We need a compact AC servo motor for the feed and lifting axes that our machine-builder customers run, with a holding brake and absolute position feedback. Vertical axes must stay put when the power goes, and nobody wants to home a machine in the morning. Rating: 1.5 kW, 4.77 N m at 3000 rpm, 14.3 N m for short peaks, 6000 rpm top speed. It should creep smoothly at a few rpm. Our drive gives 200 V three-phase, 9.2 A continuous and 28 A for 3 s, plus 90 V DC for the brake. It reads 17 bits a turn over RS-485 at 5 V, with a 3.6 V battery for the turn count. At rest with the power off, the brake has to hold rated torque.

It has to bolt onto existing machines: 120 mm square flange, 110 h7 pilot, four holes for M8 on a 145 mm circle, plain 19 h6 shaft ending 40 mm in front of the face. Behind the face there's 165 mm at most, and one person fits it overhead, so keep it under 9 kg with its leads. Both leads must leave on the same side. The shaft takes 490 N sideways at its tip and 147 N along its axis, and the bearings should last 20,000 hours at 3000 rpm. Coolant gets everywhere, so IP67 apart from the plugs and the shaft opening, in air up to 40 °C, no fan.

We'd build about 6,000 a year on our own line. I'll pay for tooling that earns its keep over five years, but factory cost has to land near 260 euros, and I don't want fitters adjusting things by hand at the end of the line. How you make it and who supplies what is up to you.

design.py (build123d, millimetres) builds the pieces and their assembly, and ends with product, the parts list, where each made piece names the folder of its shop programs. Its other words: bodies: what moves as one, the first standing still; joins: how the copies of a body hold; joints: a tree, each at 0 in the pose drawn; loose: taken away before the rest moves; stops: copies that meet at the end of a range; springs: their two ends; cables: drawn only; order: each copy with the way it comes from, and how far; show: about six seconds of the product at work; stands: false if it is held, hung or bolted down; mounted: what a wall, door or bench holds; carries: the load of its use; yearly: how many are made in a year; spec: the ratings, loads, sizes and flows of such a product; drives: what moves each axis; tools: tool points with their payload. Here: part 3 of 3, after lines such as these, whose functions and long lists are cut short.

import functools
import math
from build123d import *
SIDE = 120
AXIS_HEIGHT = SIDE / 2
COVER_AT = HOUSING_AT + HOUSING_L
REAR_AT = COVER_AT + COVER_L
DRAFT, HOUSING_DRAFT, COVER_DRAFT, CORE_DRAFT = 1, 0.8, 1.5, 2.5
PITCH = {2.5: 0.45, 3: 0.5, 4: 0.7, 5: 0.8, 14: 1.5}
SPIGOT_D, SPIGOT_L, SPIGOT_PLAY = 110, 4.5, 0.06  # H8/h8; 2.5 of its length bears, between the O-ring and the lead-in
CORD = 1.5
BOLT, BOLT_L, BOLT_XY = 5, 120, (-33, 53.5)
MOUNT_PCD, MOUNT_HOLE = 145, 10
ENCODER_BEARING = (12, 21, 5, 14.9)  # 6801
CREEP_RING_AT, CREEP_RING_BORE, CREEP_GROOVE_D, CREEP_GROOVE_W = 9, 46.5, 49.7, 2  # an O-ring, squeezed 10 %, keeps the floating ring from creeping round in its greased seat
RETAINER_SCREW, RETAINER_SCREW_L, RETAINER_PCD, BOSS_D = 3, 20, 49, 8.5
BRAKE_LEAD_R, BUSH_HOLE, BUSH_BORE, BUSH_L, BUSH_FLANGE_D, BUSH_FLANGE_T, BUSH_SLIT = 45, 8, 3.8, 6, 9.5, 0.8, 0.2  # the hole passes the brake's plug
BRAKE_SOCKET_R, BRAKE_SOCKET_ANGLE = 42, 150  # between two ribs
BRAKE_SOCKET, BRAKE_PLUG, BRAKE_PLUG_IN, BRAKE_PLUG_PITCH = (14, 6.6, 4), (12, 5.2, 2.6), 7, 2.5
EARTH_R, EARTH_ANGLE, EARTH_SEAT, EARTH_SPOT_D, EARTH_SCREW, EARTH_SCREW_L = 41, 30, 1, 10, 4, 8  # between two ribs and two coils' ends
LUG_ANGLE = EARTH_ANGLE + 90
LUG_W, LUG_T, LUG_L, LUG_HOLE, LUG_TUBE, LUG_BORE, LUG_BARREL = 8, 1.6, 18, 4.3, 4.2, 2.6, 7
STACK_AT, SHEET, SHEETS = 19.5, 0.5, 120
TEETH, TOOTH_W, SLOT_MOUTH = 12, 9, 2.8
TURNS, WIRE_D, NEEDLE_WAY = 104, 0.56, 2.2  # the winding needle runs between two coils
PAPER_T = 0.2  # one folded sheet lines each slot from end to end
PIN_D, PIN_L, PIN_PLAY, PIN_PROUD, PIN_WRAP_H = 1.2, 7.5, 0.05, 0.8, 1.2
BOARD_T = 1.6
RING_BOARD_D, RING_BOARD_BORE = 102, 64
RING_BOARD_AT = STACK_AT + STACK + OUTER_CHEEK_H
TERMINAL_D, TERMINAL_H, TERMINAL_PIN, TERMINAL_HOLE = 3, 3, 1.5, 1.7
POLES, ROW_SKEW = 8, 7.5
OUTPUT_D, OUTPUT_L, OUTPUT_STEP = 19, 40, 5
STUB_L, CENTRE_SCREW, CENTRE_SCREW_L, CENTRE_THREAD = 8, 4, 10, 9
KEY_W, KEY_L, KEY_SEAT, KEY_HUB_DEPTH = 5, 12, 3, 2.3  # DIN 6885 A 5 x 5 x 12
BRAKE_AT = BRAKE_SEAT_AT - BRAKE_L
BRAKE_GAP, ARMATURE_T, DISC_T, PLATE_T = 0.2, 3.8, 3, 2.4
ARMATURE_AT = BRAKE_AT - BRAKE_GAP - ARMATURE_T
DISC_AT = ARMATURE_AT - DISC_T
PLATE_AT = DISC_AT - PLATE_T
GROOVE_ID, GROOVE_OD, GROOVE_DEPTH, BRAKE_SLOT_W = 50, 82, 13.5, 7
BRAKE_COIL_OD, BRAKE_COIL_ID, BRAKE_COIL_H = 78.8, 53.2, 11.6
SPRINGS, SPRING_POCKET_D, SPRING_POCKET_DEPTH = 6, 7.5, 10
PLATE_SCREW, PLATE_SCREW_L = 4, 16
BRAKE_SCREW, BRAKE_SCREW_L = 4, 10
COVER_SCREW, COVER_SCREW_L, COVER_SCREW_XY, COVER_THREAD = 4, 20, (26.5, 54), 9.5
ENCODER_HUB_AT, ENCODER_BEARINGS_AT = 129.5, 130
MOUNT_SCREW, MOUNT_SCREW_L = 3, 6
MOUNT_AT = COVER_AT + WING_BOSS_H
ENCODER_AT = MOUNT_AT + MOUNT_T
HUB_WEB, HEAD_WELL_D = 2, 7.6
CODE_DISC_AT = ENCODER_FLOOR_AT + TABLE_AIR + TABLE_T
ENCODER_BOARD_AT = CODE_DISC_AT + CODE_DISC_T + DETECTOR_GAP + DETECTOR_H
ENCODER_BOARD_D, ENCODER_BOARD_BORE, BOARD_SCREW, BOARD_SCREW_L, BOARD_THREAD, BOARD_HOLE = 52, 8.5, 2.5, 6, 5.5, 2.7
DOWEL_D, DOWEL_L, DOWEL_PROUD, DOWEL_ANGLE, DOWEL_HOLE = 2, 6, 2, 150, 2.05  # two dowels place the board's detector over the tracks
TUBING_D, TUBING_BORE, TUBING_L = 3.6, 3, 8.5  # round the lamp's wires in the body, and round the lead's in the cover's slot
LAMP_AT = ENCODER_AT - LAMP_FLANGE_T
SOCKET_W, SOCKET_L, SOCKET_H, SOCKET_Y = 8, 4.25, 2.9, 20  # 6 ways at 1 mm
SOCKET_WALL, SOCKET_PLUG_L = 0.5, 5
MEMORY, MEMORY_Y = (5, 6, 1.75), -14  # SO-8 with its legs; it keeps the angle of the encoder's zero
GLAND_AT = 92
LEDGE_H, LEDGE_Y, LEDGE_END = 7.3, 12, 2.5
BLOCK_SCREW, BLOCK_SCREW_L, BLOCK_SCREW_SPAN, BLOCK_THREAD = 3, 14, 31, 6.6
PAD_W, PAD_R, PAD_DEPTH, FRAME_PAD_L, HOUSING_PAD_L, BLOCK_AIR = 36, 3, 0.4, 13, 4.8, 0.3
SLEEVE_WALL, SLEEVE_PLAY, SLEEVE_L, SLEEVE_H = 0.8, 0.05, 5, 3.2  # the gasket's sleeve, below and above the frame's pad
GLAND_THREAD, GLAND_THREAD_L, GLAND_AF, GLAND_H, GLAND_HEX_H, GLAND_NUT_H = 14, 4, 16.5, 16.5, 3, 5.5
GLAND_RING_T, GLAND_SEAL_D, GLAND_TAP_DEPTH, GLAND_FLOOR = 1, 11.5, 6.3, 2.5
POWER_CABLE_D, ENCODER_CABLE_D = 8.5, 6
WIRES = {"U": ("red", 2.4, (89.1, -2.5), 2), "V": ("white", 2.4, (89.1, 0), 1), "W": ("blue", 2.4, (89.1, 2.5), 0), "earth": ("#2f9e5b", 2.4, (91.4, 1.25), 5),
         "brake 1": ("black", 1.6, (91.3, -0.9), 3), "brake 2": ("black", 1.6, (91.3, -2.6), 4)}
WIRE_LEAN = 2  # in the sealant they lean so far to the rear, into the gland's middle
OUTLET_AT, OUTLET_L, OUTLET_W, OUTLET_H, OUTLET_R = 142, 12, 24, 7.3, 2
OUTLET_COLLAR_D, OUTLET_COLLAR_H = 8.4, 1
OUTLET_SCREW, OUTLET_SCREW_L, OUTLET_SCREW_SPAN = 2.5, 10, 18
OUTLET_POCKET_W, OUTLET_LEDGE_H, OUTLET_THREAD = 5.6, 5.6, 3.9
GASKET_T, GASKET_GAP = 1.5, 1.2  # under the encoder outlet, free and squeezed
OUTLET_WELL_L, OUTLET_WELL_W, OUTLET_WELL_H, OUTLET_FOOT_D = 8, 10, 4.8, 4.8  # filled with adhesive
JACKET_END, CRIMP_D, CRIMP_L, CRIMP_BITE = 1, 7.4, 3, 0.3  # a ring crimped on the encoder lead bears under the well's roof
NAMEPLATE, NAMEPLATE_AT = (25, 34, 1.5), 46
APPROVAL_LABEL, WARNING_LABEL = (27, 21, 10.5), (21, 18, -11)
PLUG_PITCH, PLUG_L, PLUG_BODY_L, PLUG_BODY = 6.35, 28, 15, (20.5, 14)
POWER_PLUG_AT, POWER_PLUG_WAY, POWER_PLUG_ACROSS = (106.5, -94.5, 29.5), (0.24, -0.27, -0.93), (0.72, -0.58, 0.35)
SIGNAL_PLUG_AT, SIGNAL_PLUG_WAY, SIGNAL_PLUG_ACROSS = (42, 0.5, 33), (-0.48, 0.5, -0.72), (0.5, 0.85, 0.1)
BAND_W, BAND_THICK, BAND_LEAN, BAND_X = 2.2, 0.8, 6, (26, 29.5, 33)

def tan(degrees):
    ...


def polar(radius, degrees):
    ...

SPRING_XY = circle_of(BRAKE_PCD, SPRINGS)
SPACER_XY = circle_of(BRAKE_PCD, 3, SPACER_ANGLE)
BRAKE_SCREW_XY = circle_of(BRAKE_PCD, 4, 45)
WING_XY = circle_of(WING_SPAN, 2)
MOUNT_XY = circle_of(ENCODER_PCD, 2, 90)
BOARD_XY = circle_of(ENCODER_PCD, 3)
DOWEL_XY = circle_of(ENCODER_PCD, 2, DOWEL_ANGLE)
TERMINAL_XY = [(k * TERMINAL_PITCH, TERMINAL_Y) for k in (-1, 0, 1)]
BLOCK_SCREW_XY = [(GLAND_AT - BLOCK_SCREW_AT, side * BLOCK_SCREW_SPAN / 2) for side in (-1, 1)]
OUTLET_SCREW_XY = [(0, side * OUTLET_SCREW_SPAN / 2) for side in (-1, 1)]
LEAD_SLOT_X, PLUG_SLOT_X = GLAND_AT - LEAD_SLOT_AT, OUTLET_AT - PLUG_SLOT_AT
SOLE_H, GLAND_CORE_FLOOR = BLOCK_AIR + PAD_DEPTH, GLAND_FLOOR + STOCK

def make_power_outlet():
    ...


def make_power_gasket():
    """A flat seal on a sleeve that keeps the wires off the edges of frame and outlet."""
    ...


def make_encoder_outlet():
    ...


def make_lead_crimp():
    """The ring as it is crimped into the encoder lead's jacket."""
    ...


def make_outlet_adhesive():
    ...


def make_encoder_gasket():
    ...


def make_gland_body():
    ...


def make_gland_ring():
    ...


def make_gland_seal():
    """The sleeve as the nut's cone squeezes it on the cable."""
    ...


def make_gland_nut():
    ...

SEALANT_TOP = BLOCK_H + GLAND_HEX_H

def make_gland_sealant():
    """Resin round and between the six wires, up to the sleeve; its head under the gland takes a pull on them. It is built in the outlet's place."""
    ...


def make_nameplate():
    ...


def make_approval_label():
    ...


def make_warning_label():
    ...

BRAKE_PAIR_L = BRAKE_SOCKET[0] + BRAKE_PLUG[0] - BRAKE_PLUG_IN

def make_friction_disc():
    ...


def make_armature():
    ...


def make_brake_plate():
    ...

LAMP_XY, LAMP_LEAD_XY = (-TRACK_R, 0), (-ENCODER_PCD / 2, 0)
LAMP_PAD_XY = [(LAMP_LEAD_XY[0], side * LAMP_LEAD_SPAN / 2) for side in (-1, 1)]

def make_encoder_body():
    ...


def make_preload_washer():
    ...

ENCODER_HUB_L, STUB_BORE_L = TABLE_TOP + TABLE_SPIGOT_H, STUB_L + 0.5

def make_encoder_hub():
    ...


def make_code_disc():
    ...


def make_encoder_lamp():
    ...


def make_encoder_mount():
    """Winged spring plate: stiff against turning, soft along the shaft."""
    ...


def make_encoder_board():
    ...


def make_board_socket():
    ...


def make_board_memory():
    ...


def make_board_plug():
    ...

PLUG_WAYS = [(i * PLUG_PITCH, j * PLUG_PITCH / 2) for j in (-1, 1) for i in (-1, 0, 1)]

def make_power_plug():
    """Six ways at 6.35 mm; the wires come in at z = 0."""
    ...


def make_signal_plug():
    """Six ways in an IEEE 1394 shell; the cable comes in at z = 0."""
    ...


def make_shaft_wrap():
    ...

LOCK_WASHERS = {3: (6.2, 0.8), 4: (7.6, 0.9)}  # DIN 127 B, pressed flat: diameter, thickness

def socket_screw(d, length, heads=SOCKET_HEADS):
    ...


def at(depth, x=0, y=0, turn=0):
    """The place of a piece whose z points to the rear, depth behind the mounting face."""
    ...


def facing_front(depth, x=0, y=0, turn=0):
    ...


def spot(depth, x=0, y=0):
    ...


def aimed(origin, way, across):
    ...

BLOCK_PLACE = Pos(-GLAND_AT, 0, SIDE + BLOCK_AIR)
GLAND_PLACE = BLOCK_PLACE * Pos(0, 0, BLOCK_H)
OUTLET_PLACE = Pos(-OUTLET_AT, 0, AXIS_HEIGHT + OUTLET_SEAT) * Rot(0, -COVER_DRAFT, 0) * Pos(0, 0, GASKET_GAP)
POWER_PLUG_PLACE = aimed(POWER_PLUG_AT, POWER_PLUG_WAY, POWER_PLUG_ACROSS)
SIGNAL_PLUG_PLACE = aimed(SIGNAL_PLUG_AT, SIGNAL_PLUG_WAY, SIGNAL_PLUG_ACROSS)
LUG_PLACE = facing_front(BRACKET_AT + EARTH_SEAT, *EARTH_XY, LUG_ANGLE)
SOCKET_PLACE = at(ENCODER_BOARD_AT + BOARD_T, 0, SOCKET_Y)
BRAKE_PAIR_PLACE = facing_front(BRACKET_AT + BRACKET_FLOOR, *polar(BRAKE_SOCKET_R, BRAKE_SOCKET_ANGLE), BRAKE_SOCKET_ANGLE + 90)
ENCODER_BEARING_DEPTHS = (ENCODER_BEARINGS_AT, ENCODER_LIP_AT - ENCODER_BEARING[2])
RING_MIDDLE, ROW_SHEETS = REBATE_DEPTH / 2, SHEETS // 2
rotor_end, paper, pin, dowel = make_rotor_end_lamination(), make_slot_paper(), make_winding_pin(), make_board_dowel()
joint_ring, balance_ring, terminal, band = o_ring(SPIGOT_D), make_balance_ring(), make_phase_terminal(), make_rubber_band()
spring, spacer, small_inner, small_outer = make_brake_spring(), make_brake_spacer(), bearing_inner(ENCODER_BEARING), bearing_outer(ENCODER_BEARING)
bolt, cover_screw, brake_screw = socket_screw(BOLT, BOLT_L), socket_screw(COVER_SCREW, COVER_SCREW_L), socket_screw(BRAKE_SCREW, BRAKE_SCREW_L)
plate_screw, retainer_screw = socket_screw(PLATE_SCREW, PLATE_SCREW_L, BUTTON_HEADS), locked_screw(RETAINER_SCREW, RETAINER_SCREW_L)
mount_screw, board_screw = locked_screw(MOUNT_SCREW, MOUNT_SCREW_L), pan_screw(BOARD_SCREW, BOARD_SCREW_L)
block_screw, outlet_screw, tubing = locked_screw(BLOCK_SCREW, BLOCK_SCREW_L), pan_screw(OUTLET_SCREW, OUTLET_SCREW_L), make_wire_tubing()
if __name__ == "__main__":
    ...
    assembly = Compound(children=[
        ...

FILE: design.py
        at(ARMATURE_AT) * make_armature(),  # Armature-1
        at(DISC_AT) * make_friction_disc(),  # Friction disc-1
        *[at(DISC_AT, *xy) * spacer for xy in SPACER_XY],  # Brake spacer
        at(PLATE_AT) * make_brake_plate(),  # Brake plate-1
        *[facing_front(PLATE_AT, *xy) * plate_screw for xy in SPACER_XY],  # Plate screw
        *[at(COVER_AT, *xy) * brake_screw for xy in BRAKE_SCREW_XY],  # Brake screw
        at(ENCODER_AT) * make_encoder_body(),  # Encoder body-1
        at(ENCODER_HUB_AT) * make_encoder_hub(),  # Encoder hub-1
        *[at(depth) * small_inner for depth in ENCODER_BEARING_DEPTHS],  # Encoder bearing inner
        *[at(depth) * small_outer for depth in ENCODER_BEARING_DEPTHS],  # Encoder bearing outer
        at(ENCODER_BEARINGS_AT + ENCODER_BEARING[2]) * make_preload_washer(),  # Preload washer-1
        at(CODE_DISC_AT) * make_code_disc(),  # Code disc-1
        at(LAMP_AT, *LAMP_XY) * make_encoder_lamp(),  # Encoder lamp-1
        at(ENCODER_BOARD_AT - TUBING_L, *LAMP_LEAD_XY) * tubing,  # Wire tubing-1
        at(MOUNT_AT) * make_encoder_mount(),  # Encoder mount-1
        *[facing_front(MOUNT_AT, *xy) * mount_screw for xy in MOUNT_XY],  # Mount screw
        *[at(ENCODER_AT, *xy) * mount_screw for xy in WING_XY],  # Mount screw
        at(ENCODER_HUB_AT + STUB_BORE_L + HUB_WEB) * socket_screw(CENTRE_SCREW, CENTRE_SCREW_L),  # Centre screw-1
        at(ENCODER_BOARD_AT) * make_encoder_board(),  # Encoder board-1
        *[at(ENCODER_BOARD_AT + DOWEL_PROUD - DOWEL_L, *xy) * dowel for xy in DOWEL_XY],  # Board dowel
        *[at(ENCODER_BOARD_AT + BOARD_T, *xy) * board_screw for xy in BOARD_XY],  # Board screw
        SOCKET_PLACE * make_board_socket(),  # Board socket-1
        at(ENCODER_BOARD_AT + BOARD_T, 0, MEMORY_Y) * make_board_memory(),  # Board memory-1
        SOCKET_PLACE * make_board_plug(),  # Board plug-1
        BLOCK_PLACE * Pos(0, 0, -SOLE_H) * make_power_gasket(),  # Power gasket-1
        BLOCK_PLACE * make_power_outlet(),  # Power outlet-1
        *[BLOCK_PLACE * Pos(*xy, LEDGE_H) * block_screw for xy in BLOCK_SCREW_XY],  # Power outlet screw
        GLAND_PLACE * make_gland_body(),  # Gland body-1
        GLAND_PLACE * make_gland_ring(),  # Gland ring-1
        GLAND_PLACE * make_gland_seal(),  # Gland seal-1
        GLAND_PLACE * make_gland_nut(),  # Gland nut-1
        BLOCK_PLACE * make_gland_sealant(),  # Gland sealant-1
        OUTLET_PLACE * Pos(0, 0, -GASKET_GAP) * make_encoder_gasket(),  # Encoder gasket-1
        OUTLET_PLACE * make_encoder_outlet(),  # Encoder outlet-1
        OUTLET_PLACE * Pos(0, 0, OUTLET_WELL_H - CRIMP_L) * make_lead_crimp(),  # Lead crimp-1
        OUTLET_PLACE * make_outlet_adhesive(),  # Outlet adhesive-1
        OUTLET_PLACE * Pos(PLUG_SLOT_X, 0, JACKET_END - TUBING_L) * tubing,  # Wire tubing-2
        *[OUTLET_PLACE * Pos(*xy, OUTLET_LEDGE_H) * outlet_screw for xy in OUTLET_SCREW_XY],  # Encoder outlet screw
        POWER_PLUG_PLACE * make_power_plug(),  # Power plug-1
        SIGNAL_PLUG_PLACE * make_signal_plug(),  # Encoder plug-1
        Pos(-NAMEPLATE_AT, -SIDE / 2, AXIS_HEIGHT + NAMEPLATE[2]) * Rot(90, 0, 0) * make_nameplate(),  # Nameplate-1
        at(REAR_AT, 0, APPROVAL_LABEL[2]) * make_approval_label(),  # Approval label-1
        at(REAR_AT, 0, WARNING_LABEL[2]) * make_warning_label(),  # Warning label-1
        facing_front(-OUTPUT_STEP) * make_shaft_wrap(),  # Shaft wrap-1
        *[at(-x, turn=25 * k) * band for k, x in enumerate(BAND_X)],  # Rubber band
    ])


# ---------------------------------------------------------------- product
def copies(name, count, first=1):
    return [f"{name}-{k}" for k in range(first, first + count)]


def made(name, material, finish, **more):
    return {name: {"folder": name.lower().replace(" ", "_"), "material": material, "finish": finish, **more}}


def bought(name, what, **more):
    return {name: {"bought": what, **more}}


def bought_locked_screw(name, d, length, finish, grams):
    thread = {"male": True, "d": d, "pitch": PITCH[d], "from": [0, 0, 0], "to": [0, 0, LOCK_WASHERS[d][1] - length]}
    return bought(name, f"pan head screw M{d} x {length} with captive spring washer, JIS B 1188", material="steel", finish=finish, grams=grams, threads=[thread])


def put(names, way=None, travel=None, **more):
    step = {"put": [names] if isinstance(names, str) else names, **more}
    return {**step, "from": way, "travel": travel} if way else step


def pack(name, sheets, way):
    """A pack as it leaves the die, where each sheet is clinched to the one before."""
    return {"group": name, "steps": [put(sheets[0]), *[put(sheet, way, 5) for sheet in sheets[1:]]]}


def cable(d, finish, points, start=None, end=None):
    """A cable through the points; it leaves the first along start and reaches the last along end."""
    points = [Vector(*p) for p in points]
    ways = [(b - p).normalized() + (p - a).normalized() for a, p, b in zip(points, points[1:], points[2:])]
    ways = [Vector(*start) if start else points[1] - points[0], *ways, Vector(*end) if end else points[-1] - points[-2]]
    return {"d": d, "finish": finish, "through": [["stator", list(p), list(w.normalized())] for p, w in zip(points, ways)]}


def point_of(place, x=0, y=0, z=0):
    return list((place * Pos(x, y, z)).position)


FRONT, REAR, TOP, BOTTOM = [1, 0, 0], [-1, 0, 0], [0, 0, 1], [0, 0, -1]
OUTLET_UP, OUTLET_DOWN = [-tan(COVER_DRAFT), 0, 1], [tan(COVER_DRAFT), 0, -1]
BLACK = "#121214 gloss paint"
STATOR_SHEETS = [*copies("Stator lamination", SHEETS - 1), "Stator end lamination-1"]
ROTOR_PACKS = [[*copies("Rotor lamination", ROW_SHEETS - 1, 1 + row * (ROW_SHEETS - 1)), f"Rotor end lamination-{row + 1}"] for row in (0, 1)]
ROTOR_SHEETS = ROTOR_PACKS[0] + ROTOR_PACKS[1]
INSULATORS, PINS, COILS, MAGNETS = copies("Tooth insulator", 2 * TEETH), copies("Winding pin", 2 * TEETH), copies("Stator coil", TEETH), copies("Magnet", 2 * POLES)
PAPERS, RUBBER_BANDS = copies("Slot paper", TEETH), copies("Rubber band", len(BAND_X))
GLAND = "short cable gland M14 x 1.5, cable 6 to 9 mm, nylon, IP68"

POWER_ROUTE = [(-88, 0, 153.5), (-80, -1, 156.5), (-69, -4, 158), (-53, -8, 157.5), (-24, -12, 155.5), (-1, -16, 151.5), (23, -22, 143), (47, -31, 130), (70, -41, 112), (88, -52, 92), (98, -65, 72), (102, -79, 54)]
ENCODER_ROUTE = [(-140, 0, 134), (-132, -1, 139.5), (-113, -4, 147.5), (-93, -9, 153.5), (-75, -18, 153), (-53, -26, 147), (-24, -33, 138), (-4, -37, 127), (14, -37, 111), (35, -33, 87), (52, -21, 60), (53, -14, 47), (48, -7, 39)]
# The encoder's wires lie in a loop (radius, angle, depth), so that the cover stands off while they are plugged in
SERVICE_LOOP = [(47, 78, 143), (46, 55, 143.5), (46, 30, 144.5), (40, 17, 146.5), (34, 30, 148.5), (35, 55, 149.5), (35, 78, 149.5)]
# The power lead's brake wires loop to their socket, so that the bracket can be drawn back to reach it; the coil's own leads run taut past the friction disc
BRAKE_LOOP = [(45.5, 100, 92), (39, 116, 92), (35, 140, 92.5), (34, 162, 93), (35.5, 178, 93.3), (40, 184, 93.8), (44.5, 177, 94.6)]
COIL_LEADS = [(44, 121, 95.2), (45, 104, 94.6), (45, 94, 95.6), *((BRAKE_LEAD_R, 90, depth) for depth in (99, 102, 105.5)), (47, 90, DISC_AT + DISC_T / 2), (47, 90, BRAKE_AT), (45, 90, BRAKE_AT + 5)]
COIL_LEADS_AT, PAIR = BRAKE_AT + GROOVE_DEPTH / 2, 0.85  # where they enter the coil, and half their spacing
BRAKE_PLUG_OUT = [0, *polar(1, 270 - BRAKE_SOCKET_ANGLE)]


def inner_wire(name, points, end):
    colour, d, (depth, x), _ = WIRES[name]
    sealed = [point_of(BLOCK_PLACE, GLAND_AT - depth - k * WIRE_LEAN, -x, GLAND_FLOOR + k * (SEALANT_TOP - GLAND_FLOOR)) for k in (1, 0.5, 0.1)]
    sleeve = [spot(depth, x, SIDE / 2 - PAD_DEPTH + y) for y in (SLEEVE_H - 1, 1 - SLEEVE_L)]
    return cable(d, f"{colour} plastic", [*sealed, *sleeve, spot(depth + SLEEVE_WALL, x, RING_BOARD_D / 2), *points], None, end)

def outer_wire(name):
    colour, d, _, way = WIRES[name]
    x, y = PLUG_WAYS[way]
    start = point_of(aimed(POWER_ROUTE[-1], POWER_PLUG_WAY, POWER_PLUG_ACROSS), x / 3, y / 2)
    return cable(d, f"{colour} plastic", [start, point_of(POWER_PLUG_PLACE, x, y), point_of(POWER_PLUG_PLACE, x, y, PLUG_L / 4)], list(Vector(*POWER_ROUTE[-1]) - Vector(*POWER_ROUTE[-2])))


def brake_contact(end, side):
    return point_of(BRAKE_PAIR_PLACE, end * BRAKE_PAIR_L / 2, side * BRAKE_PLUG_PITCH / 2, BRAKE_SOCKET[2] / 2)


def brake_wire(name, side):
    return inner_wire(name, [*(spot(depth + side * PAIR, *polar(radius, angle)) for radius, angle, depth in BRAKE_LOOP), brake_contact(1, side)], BRAKE_PLUG_OUT)


def coil_lead(name, side):
    colour, d, _, _ = WIRES[name]
    way = [spot(depth, *polar(radius + side * PAIR, angle)) for radius, angle, depth in COIL_LEADS]
    return cable(d, f"{colour} plastic", [brake_contact(-1, side), *way, spot(COIL_LEADS_AT + side * PAIR, 0, BRAKE_COIL_OD / 2)], BRAKE_PLUG_OUT, BOTTOM)


def signal_wire(k, colour):
    x, y = polar(TUBING_BORE / 3, 60 * k + 30)
    way = point_of(SOCKET_PLACE, k - 2.5, 2 * SOCKET_WALL + SOCKET_PLUG_L, SOCKET_H / 2)
    loop = [spot(depth - x, *polar(radius - y, angle)) for radius, angle, depth in SERVICE_LOOP]
    return cable(0.8, f"{colour} plastic", [*(point_of(OUTLET_PLACE, PLUG_SLOT_X + x, y, JACKET_END - k * TUBING_L) for k in (0, 0.7, 1)), *loop, way], BOTTOM, BOTTOM)


def lamp_wire(pad, colour):
    (x, y), middle, sag = pad, (LAMP_XY[0] + pad[0]) / 2, (LAMP_XY[0] - pad[0]) / 2
    return cable(0.6, f"{colour} plastic", [spot(LAMP_AT, LAMP_XY[0], y), spot(LAMP_AT - sag, middle, y), spot(LAMP_AT, x, y), spot(ENCODER_BOARD_AT, x, y)], FRONT, REAR)


product = {
    "name": "Flat AC servo motor, 1.5 kW, with holding brake and absolute encoder",
    "yearly": 6000,
    "pieces": {
        **made("Front flange", "aluminium A380", BLACK),
        **made("Stator frame", "aluminium 6063-T6", BLACK),
        **made("Rear bracket", "aluminium A380", BLACK),
        **made("Brake housing", "aluminium A380", BLACK),
        **made("Encoder cover", "aluminium A380", BLACK),
        **made("Power outlet", "aluminium A380", BLACK),
        **made("Encoder outlet", "PBT-GF30 V0", "black plastic"),
        **made("Power gasket", "rubber NBR", "black rubber"),
        **made("Encoder gasket", "rubber NBR", "black rubber"),
        **made("Nameplate", "PET", "white plastic"),
        **made("Approval label", "PET", "white plastic"),
        **made("Warning label", "PET", "white plastic"),
        **made("Stator lamination", "electrical steel M400-50A", "steel"),
        **made("Stator end lamination", "electrical steel M400-50A", "steel"),
        **made("Tooth insulator", "PBT-GF30 V0", "#e8e0c8 plastic"),
        **made("Connection board", "FR4", "green"),
        **made("Shaft", "steel C45", "bright steel"),
        **made("Rotor lamination", "electrical steel M400-50A", "steel"),
        **made("Rotor end lamination", "electrical steel M400-50A", "steel"),
        **made("Balance ring", "brass C260", "brass"),
        **made("Bearing retainer", "mild steel S235", "zinc steel"),
        **made("Brake hub", "sintered steel", "steel"),
        **made("Brake body", "mild steel S235", "zinc steel"),
        **made("Coil cup", "PBT-GF30 V0", "blue plastic"),
        **made("Brake spring", "spring steel", "steel"),
        **made("Armature", "mild steel S235", "phosphated steel"),
        **made("Friction disc", "bakelite", "#7a4a38 plastic"),
        **made("Brake spacer", "free-cutting steel 11SMnPb30", "zinc steel"),
        **made("Brake plate", "mild steel S235", "phosphated steel"),
        **made("Encoder body", "aluminium 6061-T6", "black anodised aluminium"),
        **made("Encoder hub", "stainless steel 303", "stainless steel"),
        **made("Encoder mount", "stainless spring steel 301", "stainless steel"),
        **made("Encoder board", "FR4", "green"),
        **bought("Stator coil", f"enamelled copper winding wire {WIRE_D} mm, class F, {TURNS} turns", material="copper", finish="copper", grams=38),
        **bought("Slot paper", f"aramid slot insulating paper {PAPER_T} mm, class F, folded", material="aramid paper", finish="#efe6cf plastic", grams=0.7),
        **bought("Winding pin", f"tinned brass terminal pin {PIN_D} x {PIN_L}, 5 A", material="brass", finish="tin", grams=0.07),
        **bought("Potting", "filled epoxy potting resin, stator charge", material="epoxy resin", finish="clear", grams=177),
        **bought("Phase terminal", "turret solder terminal 3 x 3, pin 1.5, 15 A", material="brass", finish="tin", grams=0.2),
        **bought("Lead bush", "split rubber grommet 8 x 3.8 x 6 with flange", material="rubber NBR", finish="black rubber", grams=0.35),
        **bought("Brake socket", "inline socket, 2 ways at 2.5 mm, keyed, 250 V 3 A, 125 C", material="PBT-GF30 V0", finish="white plastic", grams=0.4),
        **bought("Brake plug", "inline plug, 2 ways at 2.5 mm, keyed, 250 V 3 A, 125 C", material="PBT-GF30 V0", finish="white plastic", grams=0.3),
        **bought("Earth lug", "bare ring terminal 2.5 mm2, M4", material="copper, tinned", finish="tin", grams=1.2),
        **bought("Magnet", "sintered NdFeB arc magnet N42SH, 19 x 30 x 4", material="neodymium", finish="nickel", grams=13.9),
        **bought("Magnet band", "glass-fibre banding tape with epoxy, 0.3 mm", material="glass fibre", finish="#d9cf9f plastic", grams=6.5),
        **bought("Wave washer", "wave spring washer for bearing 6204, 46.6 x 39.2 x 0.6, 90 N", material="spring steel", finish="bright steel", grams=2.3, flexible=True),
        **bought("Front bearing inner", "BEARING 6204"),
        **bought("Front bearing outer", "BEARING 6204"),
        **bought("Rear bearing inner", "BEARING 6203"),
        **bought("Rear bearing outer", "BEARING 6203"),
        **bought("Encoder bearing inner", "BEARING 6801"),
        **bought("Encoder bearing outer", "BEARING 6801"),
        **bought("Preload washer", "wave spring washer for bearing 6801, 20.6 x 17 x 0.25, 20 N", material="spring steel", finish="bright steel", grams=0.2, flexible=True),
        **bought("Dust seal", "springless shaft sealing ring G 15 x 21 x 3, FKM, greased, 10 m/s", material="rubber FKM", finish="black rubber", grams=1.3),
        **bought("Oil seal", "springless shaft sealing ring G 20 x 26 x 4, FKM, greased, 10 m/s", material="rubber FKM", finish="black rubber", grams=2),
        **bought("Hub key", "parallel key DIN6885 A 5 x 5 x 12, steel C45", material="steel C45", finish="bright steel", grams=2.1),
        **bought("Circlip", "shaft circlip DIN 471 15 x 1, groove 14.3 x 1.1", material="spring steel", finish="blackened spring steel", grams=0.7),
        **bought("Brake coil", "self-bonding enamelled copper winding wire 0.18 mm, class F, 3000 turns, as a coil of 90 V DC 19 W", material="copper", finish="copper", grams=148),
        **bought("Brake potting", "filled epoxy potting resin, brake charge", material="epoxy resin", finish="black plastic", grams=3),
        **bought("Code disc", "chrome-on-glass code disc 36 x 12 x 1, nonius tracks of 256, 255 and 240 lines and a turn track, absolute 17 bit", material="glass", finish="clear", grams=2.3),
        **bought("Encoder lamp", "point-source infrared LED 850 nm with collimating lens, 3 degrees, TO-46, 20 mA", material="steel", finish="nickel", grams=0.3),
        **bought("Wire tubing", f"acrylic-coated glass-fibre sleeving {TUBING_D} x {TUBING_BORE}, class F", material="glass fibre", finish="black plastic", grams=0.04),
        **bought("Board dowel", f"ISO2338 {DOWEL_D}x{DOWEL_L}"),
        **bought("Board memory", "serial EEPROM 2 kbit, SO-8, 125 C", material="epoxy resin", finish="black plastic", grams=0.1),
        **bought("Board socket", "wire-to-board socket, 6 ways at 1 mm, side entry, 125 C", material="LCP", finish="#e8e0c8 plastic", grams=0.2),
        **bought("Board plug", "wire-to-board plug, 6 ways at 1 mm, keyed, for wires to 0.8 mm, 125 C", material="LCP", finish="white plastic", grams=0.1),
        **bought("Gland body", GLAND, material="PA6", finish="black plastic", grams=2.5, threads=[{"male": True, "d": GLAND_THREAD, "pitch": PITCH[GLAND_THREAD], "from": [0, 0, 0], "to": [0, 0, -GLAND_THREAD_L]}]),
        **bought("Gland ring", GLAND, material="rubber NBR", finish="black rubber", grams=0.1),  # drawn as squeezed
        **bought("Gland seal", GLAND, material="rubber NBR", finish="black rubber", grams=0.6),
        **bought("Gland nut", GLAND, material="PA6", finish="black plastic", grams=1.5),
        **bought("Gland sealant", "waterproof epoxy resin, gland charge", material="epoxy resin", finish="black plastic", grams=1),
        **bought("Lead crimp", "cable crimp ring 7.4 x 3 for a 6 mm jacket", material="brass", finish="tin", grams=0.4),
        **bought("Outlet adhesive", "waterproof epoxy resin, outlet charge", material="epoxy resin", finish="black plastic", grams=0.3),
        **bought("Power plug", "power plug, 6 ways at 6.35 mm, keyed, 15 A, for the 200 V phases and the 90 V brake", material="PA6", finish="#ece6da plastic", grams=9),
        **bought("Encoder plug", "encoder plug, 6 ways, IEEE 1394 shell, keyed", material="PA6", finish="#8e9290 plastic", grams=10),
        **bought("Flange O-ring", f"ORING {SPIGOT_D}x{CORD}", material="rubber NBR"),
        **bought("Bearing O-ring", f"ORING {CREEP_RING_BORE}x{CORD}", material="rubber NBR"),
        **bought("Housing O-ring", f"ORING {SPIGOT_D}x{CORD}", material="rubber NBR"),
        # Screws without a spring washer go in with medium thread locker
        **bought("Housing bolt", f"ISO4762 M{BOLT}x{BOLT_L}", finish="blackened steel"),
        **bought("Cover screw", f"ISO4762 M{COVER_SCREW}x{COVER_SCREW_L}", finish="blackened steel"),
        **bought("Brake screw", f"ISO4762 M{BRAKE_SCREW}x{BRAKE_SCREW_L}"),
        **bought("Centre screw", f"ISO4762 M{CENTRE_SCREW}x{CENTRE_SCREW_L}"),
        **bought("Plate screw", f"ISO7380 M{PLATE_SCREW}x{PLATE_SCREW_L}"),
        **bought_locked_screw("Retainer screw", RETAINER_SCREW, RETAINER_SCREW_L, "zinc steel", 1.4),
        **bought_locked_screw("Earth screw", EARTH_SCREW, EARTH_SCREW_L, "zinc steel", 1.9),
        **bought_locked_screw("Mount screw", MOUNT_SCREW, MOUNT_SCREW_L, "zinc steel", 0.8),
        **bought("Board screw", f"ISO7045 M{BOARD_SCREW}x{BOARD_SCREW_L}"),
        **bought_locked_screw("Power outlet screw", BLOCK_SCREW, BLOCK_SCREW_L, "blackened steel", 1.2),
        **bought("Encoder outlet screw", f"ISO7045 M{OUTLET_SCREW}x{OUTLET_SCREW_L}", finish="blackened steel"),
        **bought("Shaft wrap", "rust-preventive shipping film", material="LDPE", finish="#c9cacc plastic", grams=2, prop=True),
        **bought("Rubber band", "rubber band 2 x 1", material="rubber NR", finish="#e0b018 rubber", grams=0.2, prop=True),
    },
    # The friction disc also slides a tenth on the hub's teeth when the brake opens
    "bodies": {
        "stator": ["Front flange-1"],
        "rotor": ["Shaft-1", *ROTOR_SHEETS, *MAGNETS, "Magnet band-1", *copies("Balance ring", 2), "Front bearing inner-1", "Rear bearing inner-1", "Hub key-1", "Brake hub-1", "Circlip-1",
                  "Friction disc-1", "Encoder hub-1", *copies("Encoder bearing inner", 2), "Code disc-1", "Centre screw-1"],
        "armature": ["Armature-1"],
        "wrap": ["Shaft wrap-1", *RUBBER_BANDS],
    },
    "joins": [
        *[[sheet, following, "crimp"] for sheets in (STATOR_SHEETS, *ROTOR_PACKS) for sheet, following in zip(sheets, sheets[1:])],  # the die's interlocks
        *[[sheet, "Stator frame-1", "glue"] for sheet in STATOR_SHEETS],  # cured at 120 C, so that the cooler frame presses on the bond
        *[[COILS[k % TEETH], piece, "tie"] for k, piece in enumerate(INSULATORS)],
        *[[pin, INSULATORS[TEETH + k // 2], "glue"] for k, pin in enumerate(PINS)],
        *[[COILS[k // 2], pin, "solder"] for k, pin in enumerate(PINS)],
        *[[piece, "Connection board-1", "solder"] for piece in PINS + copies("Phase terminal", 3)],
        *[[piece, "Potting-1", "glue"] for piece in ["Stator frame-1", "Connection board-1", *PAPERS]],
        *[[piece, "Shaft-1", "press"] for piece in ROTOR_SHEETS + ["Front bearing inner-1", "Rear bearing inner-1"]],
        *[[ring, "Shaft-1", "glue"] for ring in copies("Balance ring", 2)],
        *[[piece, ROTOR_PACKS[k // POLES][ROW_SHEETS // 2], "glue"] for k, piece in enumerate(MAGNETS)],  # each is glued to all sheets of its row
        ["Magnet band-1", MAGNETS[0], "glue"],  # wound wet over all the magnets
        ["Coil cup-1", "Brake body-1", "glue"], ["Brake coil-1", "Brake potting-1", "glue"], ["Brake potting-1", "Coil cup-1", "glue"], ["Dust seal-1", "Brake body-1", "press"], ["Oil seal-1", "Front flange-1", "press"],
        # The encoder's rings are glued while a fixture holds the inner ones against the preload washer
        *[[ring, "Encoder hub-1", "glue"] for ring in copies("Encoder bearing inner", 2)],
        *[[ring, "Encoder body-1", "glue"] for ring in copies("Encoder bearing outer", 2)],
        ["Circlip-1", "Shaft-1", "snap"], ["Code disc-1", "Encoder hub-1", "glue"], ["Encoder lamp-1", "Encoder body-1", "glue"],
        *[[dowel, "Encoder body-1", "press"] for dowel in copies("Board dowel", 2)],
        ["Bearing O-ring-1", "Front bearing outer-1", "press"],  # it grips the ring against turning and lets it slide along
        ["Board socket-1", "Encoder board-1", "solder"], ["Board memory-1", "Encoder board-1", "solder"],
        ["Board plug-1", "Board socket-1", "press"], ["Brake plug-1", "Brake socket-1", "press"],  # friction locks that a finger undoes
        ["Outlet adhesive-1", "Encoder outlet-1", "glue"], ["Lead crimp-1", "Outlet adhesive-1", "glue"], ["Gland sealant-1", "Power outlet-1", "glue"], ["Gland sealant-1", "Gland body-1", "glue"],
        ["Lead bush-1", "Rear bracket-1", "glue"], ["Brake socket-1", "Rear bracket-1", "glue"], ["Wire tubing-1", "Encoder body-1", "glue"], ["Wire tubing-2", "Outlet adhesive-1", "glue"],
        ["Nameplate-1", "Stator frame-1", "glue"], ["Approval label-1", "Encoder cover-1", "glue"], ["Warning label-1", "Encoder cover-1", "glue"],
        *[[band, "Shaft wrap-1", "tie"] for band in RUBBER_BANDS],
    ],
    "joints": [
        {"name": "shaft", "type": "hinge", "on": "stator", "moves": "rotor", "at": spot(0), "axis": FRONT},
        # The brake coil draws the armature with 780 N cold and 630 N hot at 81 V, against 314 N of the springs; hot, it opens a gap that has worn to 0.4
        {"name": "brake", "type": "slide", "on": "stator", "moves": "armature", "at": spot(ARMATURE_AT), "axis": REAR, "range": [0, BRAKE_GAP]},
        {"name": "wrap", "type": "slide", "on": "rotor", "moves": "wrap", "at": spot(-OUTPUT_STEP), "axis": FRONT, "range": [0, 1.5 * OUTPUT_L], "loose": True},
    ],
    "stops": [{"joint": "brake", "at": 0, "between": ["Armature-1", "Friction disc-1"]}, {"joint": "brake", "at": BRAKE_GAP, "between": ["Armature-1", "Brake body-1"]}],
    "springs": [{"copy": f"Brake spring-{k + 1}", "from": ["armature", spot(BRAKE_AT - BRAKE_GAP, *xy)], "to": ["stator", spot(BRAKE_AT + SPRING_POCKET_DEPTH, *xy)]} for k, xy in enumerate(SPRING_XY)],
    "drives": [
        {"joint": "shaft", "by": ["Stator coil-1", "Magnet-1"], "rated": 4.77, "peak": 14.3, "speed": 36000, "brake": True},
    ],
    "tools": [{"on": "Shaft-1", "at": spot(-OUTPUT_L), "payload_kg": 50}],
    # Rails, all from the servo drive in its cabinet, which has the fuses, the overload model of the winding and the stop circuit:
    #   U, V, W: 200 V three-phase, 9.2 A rated and 28 A for 3 s; power plug, red, white and blue 1.5 mm2, terminals of the connection board, four coils a phase in parallel, the phases in star
    #   earth: power plug, green-yellow 1.5 mm2, lug on a bare spot face of the rear bracket; the housings' bare joint faces and the power outlet's bare soles carry it on
    #   brake: 90 V DC, 0.21 A, from the cabinet's brake relay, rectifier and varistor; power plug, two black wires, socket and plug on the bracket, brake coil. Without current the springs close the brake
    #   encoder: 5 V, 0.15 A, battery 3.6 V and the RS-485 pair; encoder plug, six wires, socket of the encoder board; the board feeds its lamp by two wires
    "cables": [
        # From the gland's sealant on, the power lead's six wires run in a sleeve; they are drawn as one cable there
        cable(POWER_CABLE_D, "black rubber", [point_of(BLOCK_PLACE, z=SEALANT_TOP), point_of(GLAND_PLACE, z=GLAND_H), *POWER_ROUTE], TOP),
        *[outer_wire(name) for name in WIRES],
        *[inner_wire(name, [spot(RING_BOARD_AT + BOARD_T + TERMINAL_H / 2, x, y + TERMINAL_D / 2)], BOTTOM) for name, (x, y) in zip("UVW", TERMINAL_XY)],
        inner_wire("earth", [point_of(LUG_PLACE, 2 * LUG_L - LUG_W / 2, -1.5 * LUG_W, LUG_TUBE), point_of(LUG_PLACE, LUG_L - LUG_W / 2, 0, LUG_TUBE / 2)], [0, *polar(1, -LUG_ANGLE)]),
        *[wire(name, side) for wire in (brake_wire, coil_lead) for name, side in (("brake 1", 1), ("brake 2", -1))],
        cable(ENCODER_CABLE_D, "black rubber", [point_of(OUTLET_PLACE, z=JACKET_END), point_of(OUTLET_PLACE, z=OUTLET_H + OUTLET_COLLAR_H), *ENCODER_ROUTE, SIGNAL_PLUG_AT], TOP, SIGNAL_PLUG_WAY),
        *[signal_wire(k, colour) for k, colour in enumerate(("white", "blue", "brown", "orange", "black", "red"))],
        *[lamp_wire(pad, colour) for pad, colour in zip(LAMP_PAD_XY, ("black", "red"))],
    ],
    "order": [
        pack("stator pack", STATOR_SHEETS, REAR), pack("front rotor pack", ROTOR_PACKS[0], REAR), pack("rear rotor pack", ROTOR_PACKS[1], FRONT),
        {"group": "stator", "steps": [put("@stator pack"), put(PAPERS, REAR, 67), put(INSULATORS[:TEETH], FRONT, 10), put(INSULATORS[TEETH:], REAR, 10), put(PINS, REAR, 10), put(COILS, in_place="wound")]},
        {"group": "board", "steps": [put("Connection board-1"), put(copies("Phase terminal", 3), REAR, 15)]},
        {"group": "wound frame", "steps": [put("Stator frame-1"), put("@stator", REAR, 97), put("@board", REAR, 20), put("Potting-1", in_place="poured"), put("Nameplate-1", [0, -1, 0], 10)]},
        {"group": "rotor", "steps": [
            put("Shaft-1"), put("Balance ring-1", REAR, 127), put("@front rotor pack", REAR, 127), put("@rear rotor pack", REAR, 97), put("Balance ring-2", REAR, 70),
            put(MAGNETS[:POLES], FRONT, 97), put(MAGNETS[POLES:], REAR, 97), put("Magnet band-1", in_place="wound"), put(["Front bearing inner-1", "Front bearing outer-1"], FRONT, 65)]},
        {"group": "bracket", "steps": [
            put("Rear bracket-1"), put(["Rear bearing inner-1", "Rear bearing outer-1"], FRONT, 20), put("Bearing retainer-1", FRONT, 15), put(copies("Retainer screw", 3), REAR, 30),
            put("Earth lug-1", FRONT, 20), put("Earth screw-1", FRONT, 25), put("Brake socket-1", FRONT, 20), put("Housing O-ring-1", FRONT, 20), put("Housing O-ring-2", REAR, 15)]},
        {"group": "brake", "steps": [
            put("Brake body-1"), put("Dust seal-1", FRONT, 10), put("Coil cup-1", FRONT, 18), put("Brake coil-1", FRONT, 18), put("Brake potting-1", in_place="poured"), put(copies("Brake spring", SPRINGS), FRONT, 15),
            put(copies("Brake spacer", 3), FRONT, 15), put("Armature-1", FRONT, 15), put("Friction disc-1", FRONT, 15), put("Brake plate-1", FRONT, 15), put(copies("Plate screw", 3), FRONT, 25)]},
        {"group": "brake section", "steps": [put("Brake housing-1"), put("@brake", FRONT, 35), put(copies("Brake screw", 4), REAR, 25)]},
        # The bracket's bearing is pressed on by its inner ring. The brake's plug passes the bracket's hole and opens the brake from a bench supply while it goes over its hub;
        # it is then plugged in on the bracket's open front
        {"group": "rotor unit", "steps": [
            put("@rotor"), put("@bracket", REAR, 60), put("Hub key-1", path=[[0, -KEY_W, 0], [-45, 0, 0]]), put("Brake hub-1", REAR, 45), put("Circlip-1", REAR, 30), put("@brake section", REAR, 45),
            put("Lead bush-1", FRONT, 20), put("Brake plug-1", path=[[v * (BRAKE_PLUG_IN + 1) for v in BRAKE_PLUG_OUT], [20, 0, 0]])]},
        {"group": "encoder", "steps": [
            put("Encoder body-1"), put(copies("Board dowel", 2), REAR, 10), put("Wire tubing-1", REAR, 12), put("Encoder lamp-1", FRONT, 20),
            put(["Encoder bearing inner-2", "Encoder bearing outer-2"], FRONT, 20), put("Preload washer-1", FRONT, 15), put(["Encoder bearing inner-1", "Encoder bearing outer-1"], FRONT, 15),
            put("Encoder hub-1", REAR, 25), put("Code disc-1", REAR, 10), put("Encoder mount-1", FRONT, 15), put(copies("Mount screw", 2), FRONT, 20),
            put("Encoder board-1", REAR, 10), put("Board socket-1", REAR, 10), put("Board memory-1", REAR, 10), put(copies("Board screw", 3), REAR, 15)]},
        # The encoder lead is finished and tested with both its plugs; the inner one passes the cover's slot, and goes into its socket while the cover stands off on the wires' loop
        {"group": "encoder lead", "steps": [put("Encoder outlet-1"), put("Lead crimp-1", OUTLET_DOWN, 10), put("Outlet adhesive-1", in_place="poured"), put("Wire tubing-2", OUTLET_DOWN, 5)]},
        {"group": "cover", "steps": [put("Encoder cover-1"), put("Encoder gasket-1", TOP, 10), put("@encoder lead", TOP, 15), put(copies("Encoder outlet screw", 2), OUTLET_UP, 20)]},
        put("Front flange-1"), put("Oil seal-1", FRONT, 10), put("Wave washer-1", REAR, 25), put("Bearing O-ring-1", REAR, 15), put("Flange O-ring-1", REAR, 10), put("@wound frame", REAR, 20),
        # The loose ends of the six wires are laid out through the frame's slot while the joint is still open
        put("@rotor unit", REAR, 142), put(copies("Housing bolt", 4), REAR, 137),
        put("@encoder", REAR, 20), put("Centre screw-1", REAR, 25), put(copies("Mount screw", 2, 3), REAR, 25), put("Board plug-1", TOP, 8),
        put("Housing O-ring-3", REAR, 20), put("@cover", REAR, 25), put(copies("Cover screw", 4), REAR, 35),
        # The six wires are threaded through outlet and gland and sealed there; then the sleeve goes over them, and the power plug on their contacts
        put("Power gasket-1", TOP, 10), put("Power outlet-1", TOP, 15), put(copies("Power outlet screw", 2), TOP, 25), put(["Gland body-1", "Gland ring-1", "Gland seal-1", "Gland nut-1"], TOP, 20),
        put("Gland sealant-1", in_place="poured"), put("Power plug-1", TOP, 30), put("Encoder plug-1", FRONT, 40), put(["Approval label-1", "Warning label-1"], REAR, 10),
        put("Shaft wrap-1", FRONT, 45), put(RUBBER_BANDS, in_place="tied"),
    ],
    "show": [
        {"move": {"brake": BRAKE_GAP}, "seconds": 0.5},
        {"move": {"shaft": 180}, "seconds": 1},
        {"move": {"shaft": 1440}, "seconds": 2.5},
        {"move": {"shaft": 0}, "seconds": 2},
        {"move": {"brake": 0}, "seconds": 0.5},
    ],
    "carries": [{"on": ["Shaft-1"], "newtons": 490}],
    "stands": False,
    "mounted": ["Front flange-1"],
    # with its leads. IP67 holds apart from the plugs and the shaft opening, which the oil seal guards
    "spec": {"grams": 8600, "volts": 200, "watts": 1500, "ip": 67, "mates": [["Front flange-1", f"PCD {MOUNT_PCD}"]],
             "loads": [{"joint": "shaft", "newton_metres": 14.3}, {"on": "Shaft-1", "newtons": 147, "way": REAR, "at": spot(-OUTPUT_L)}]},
}
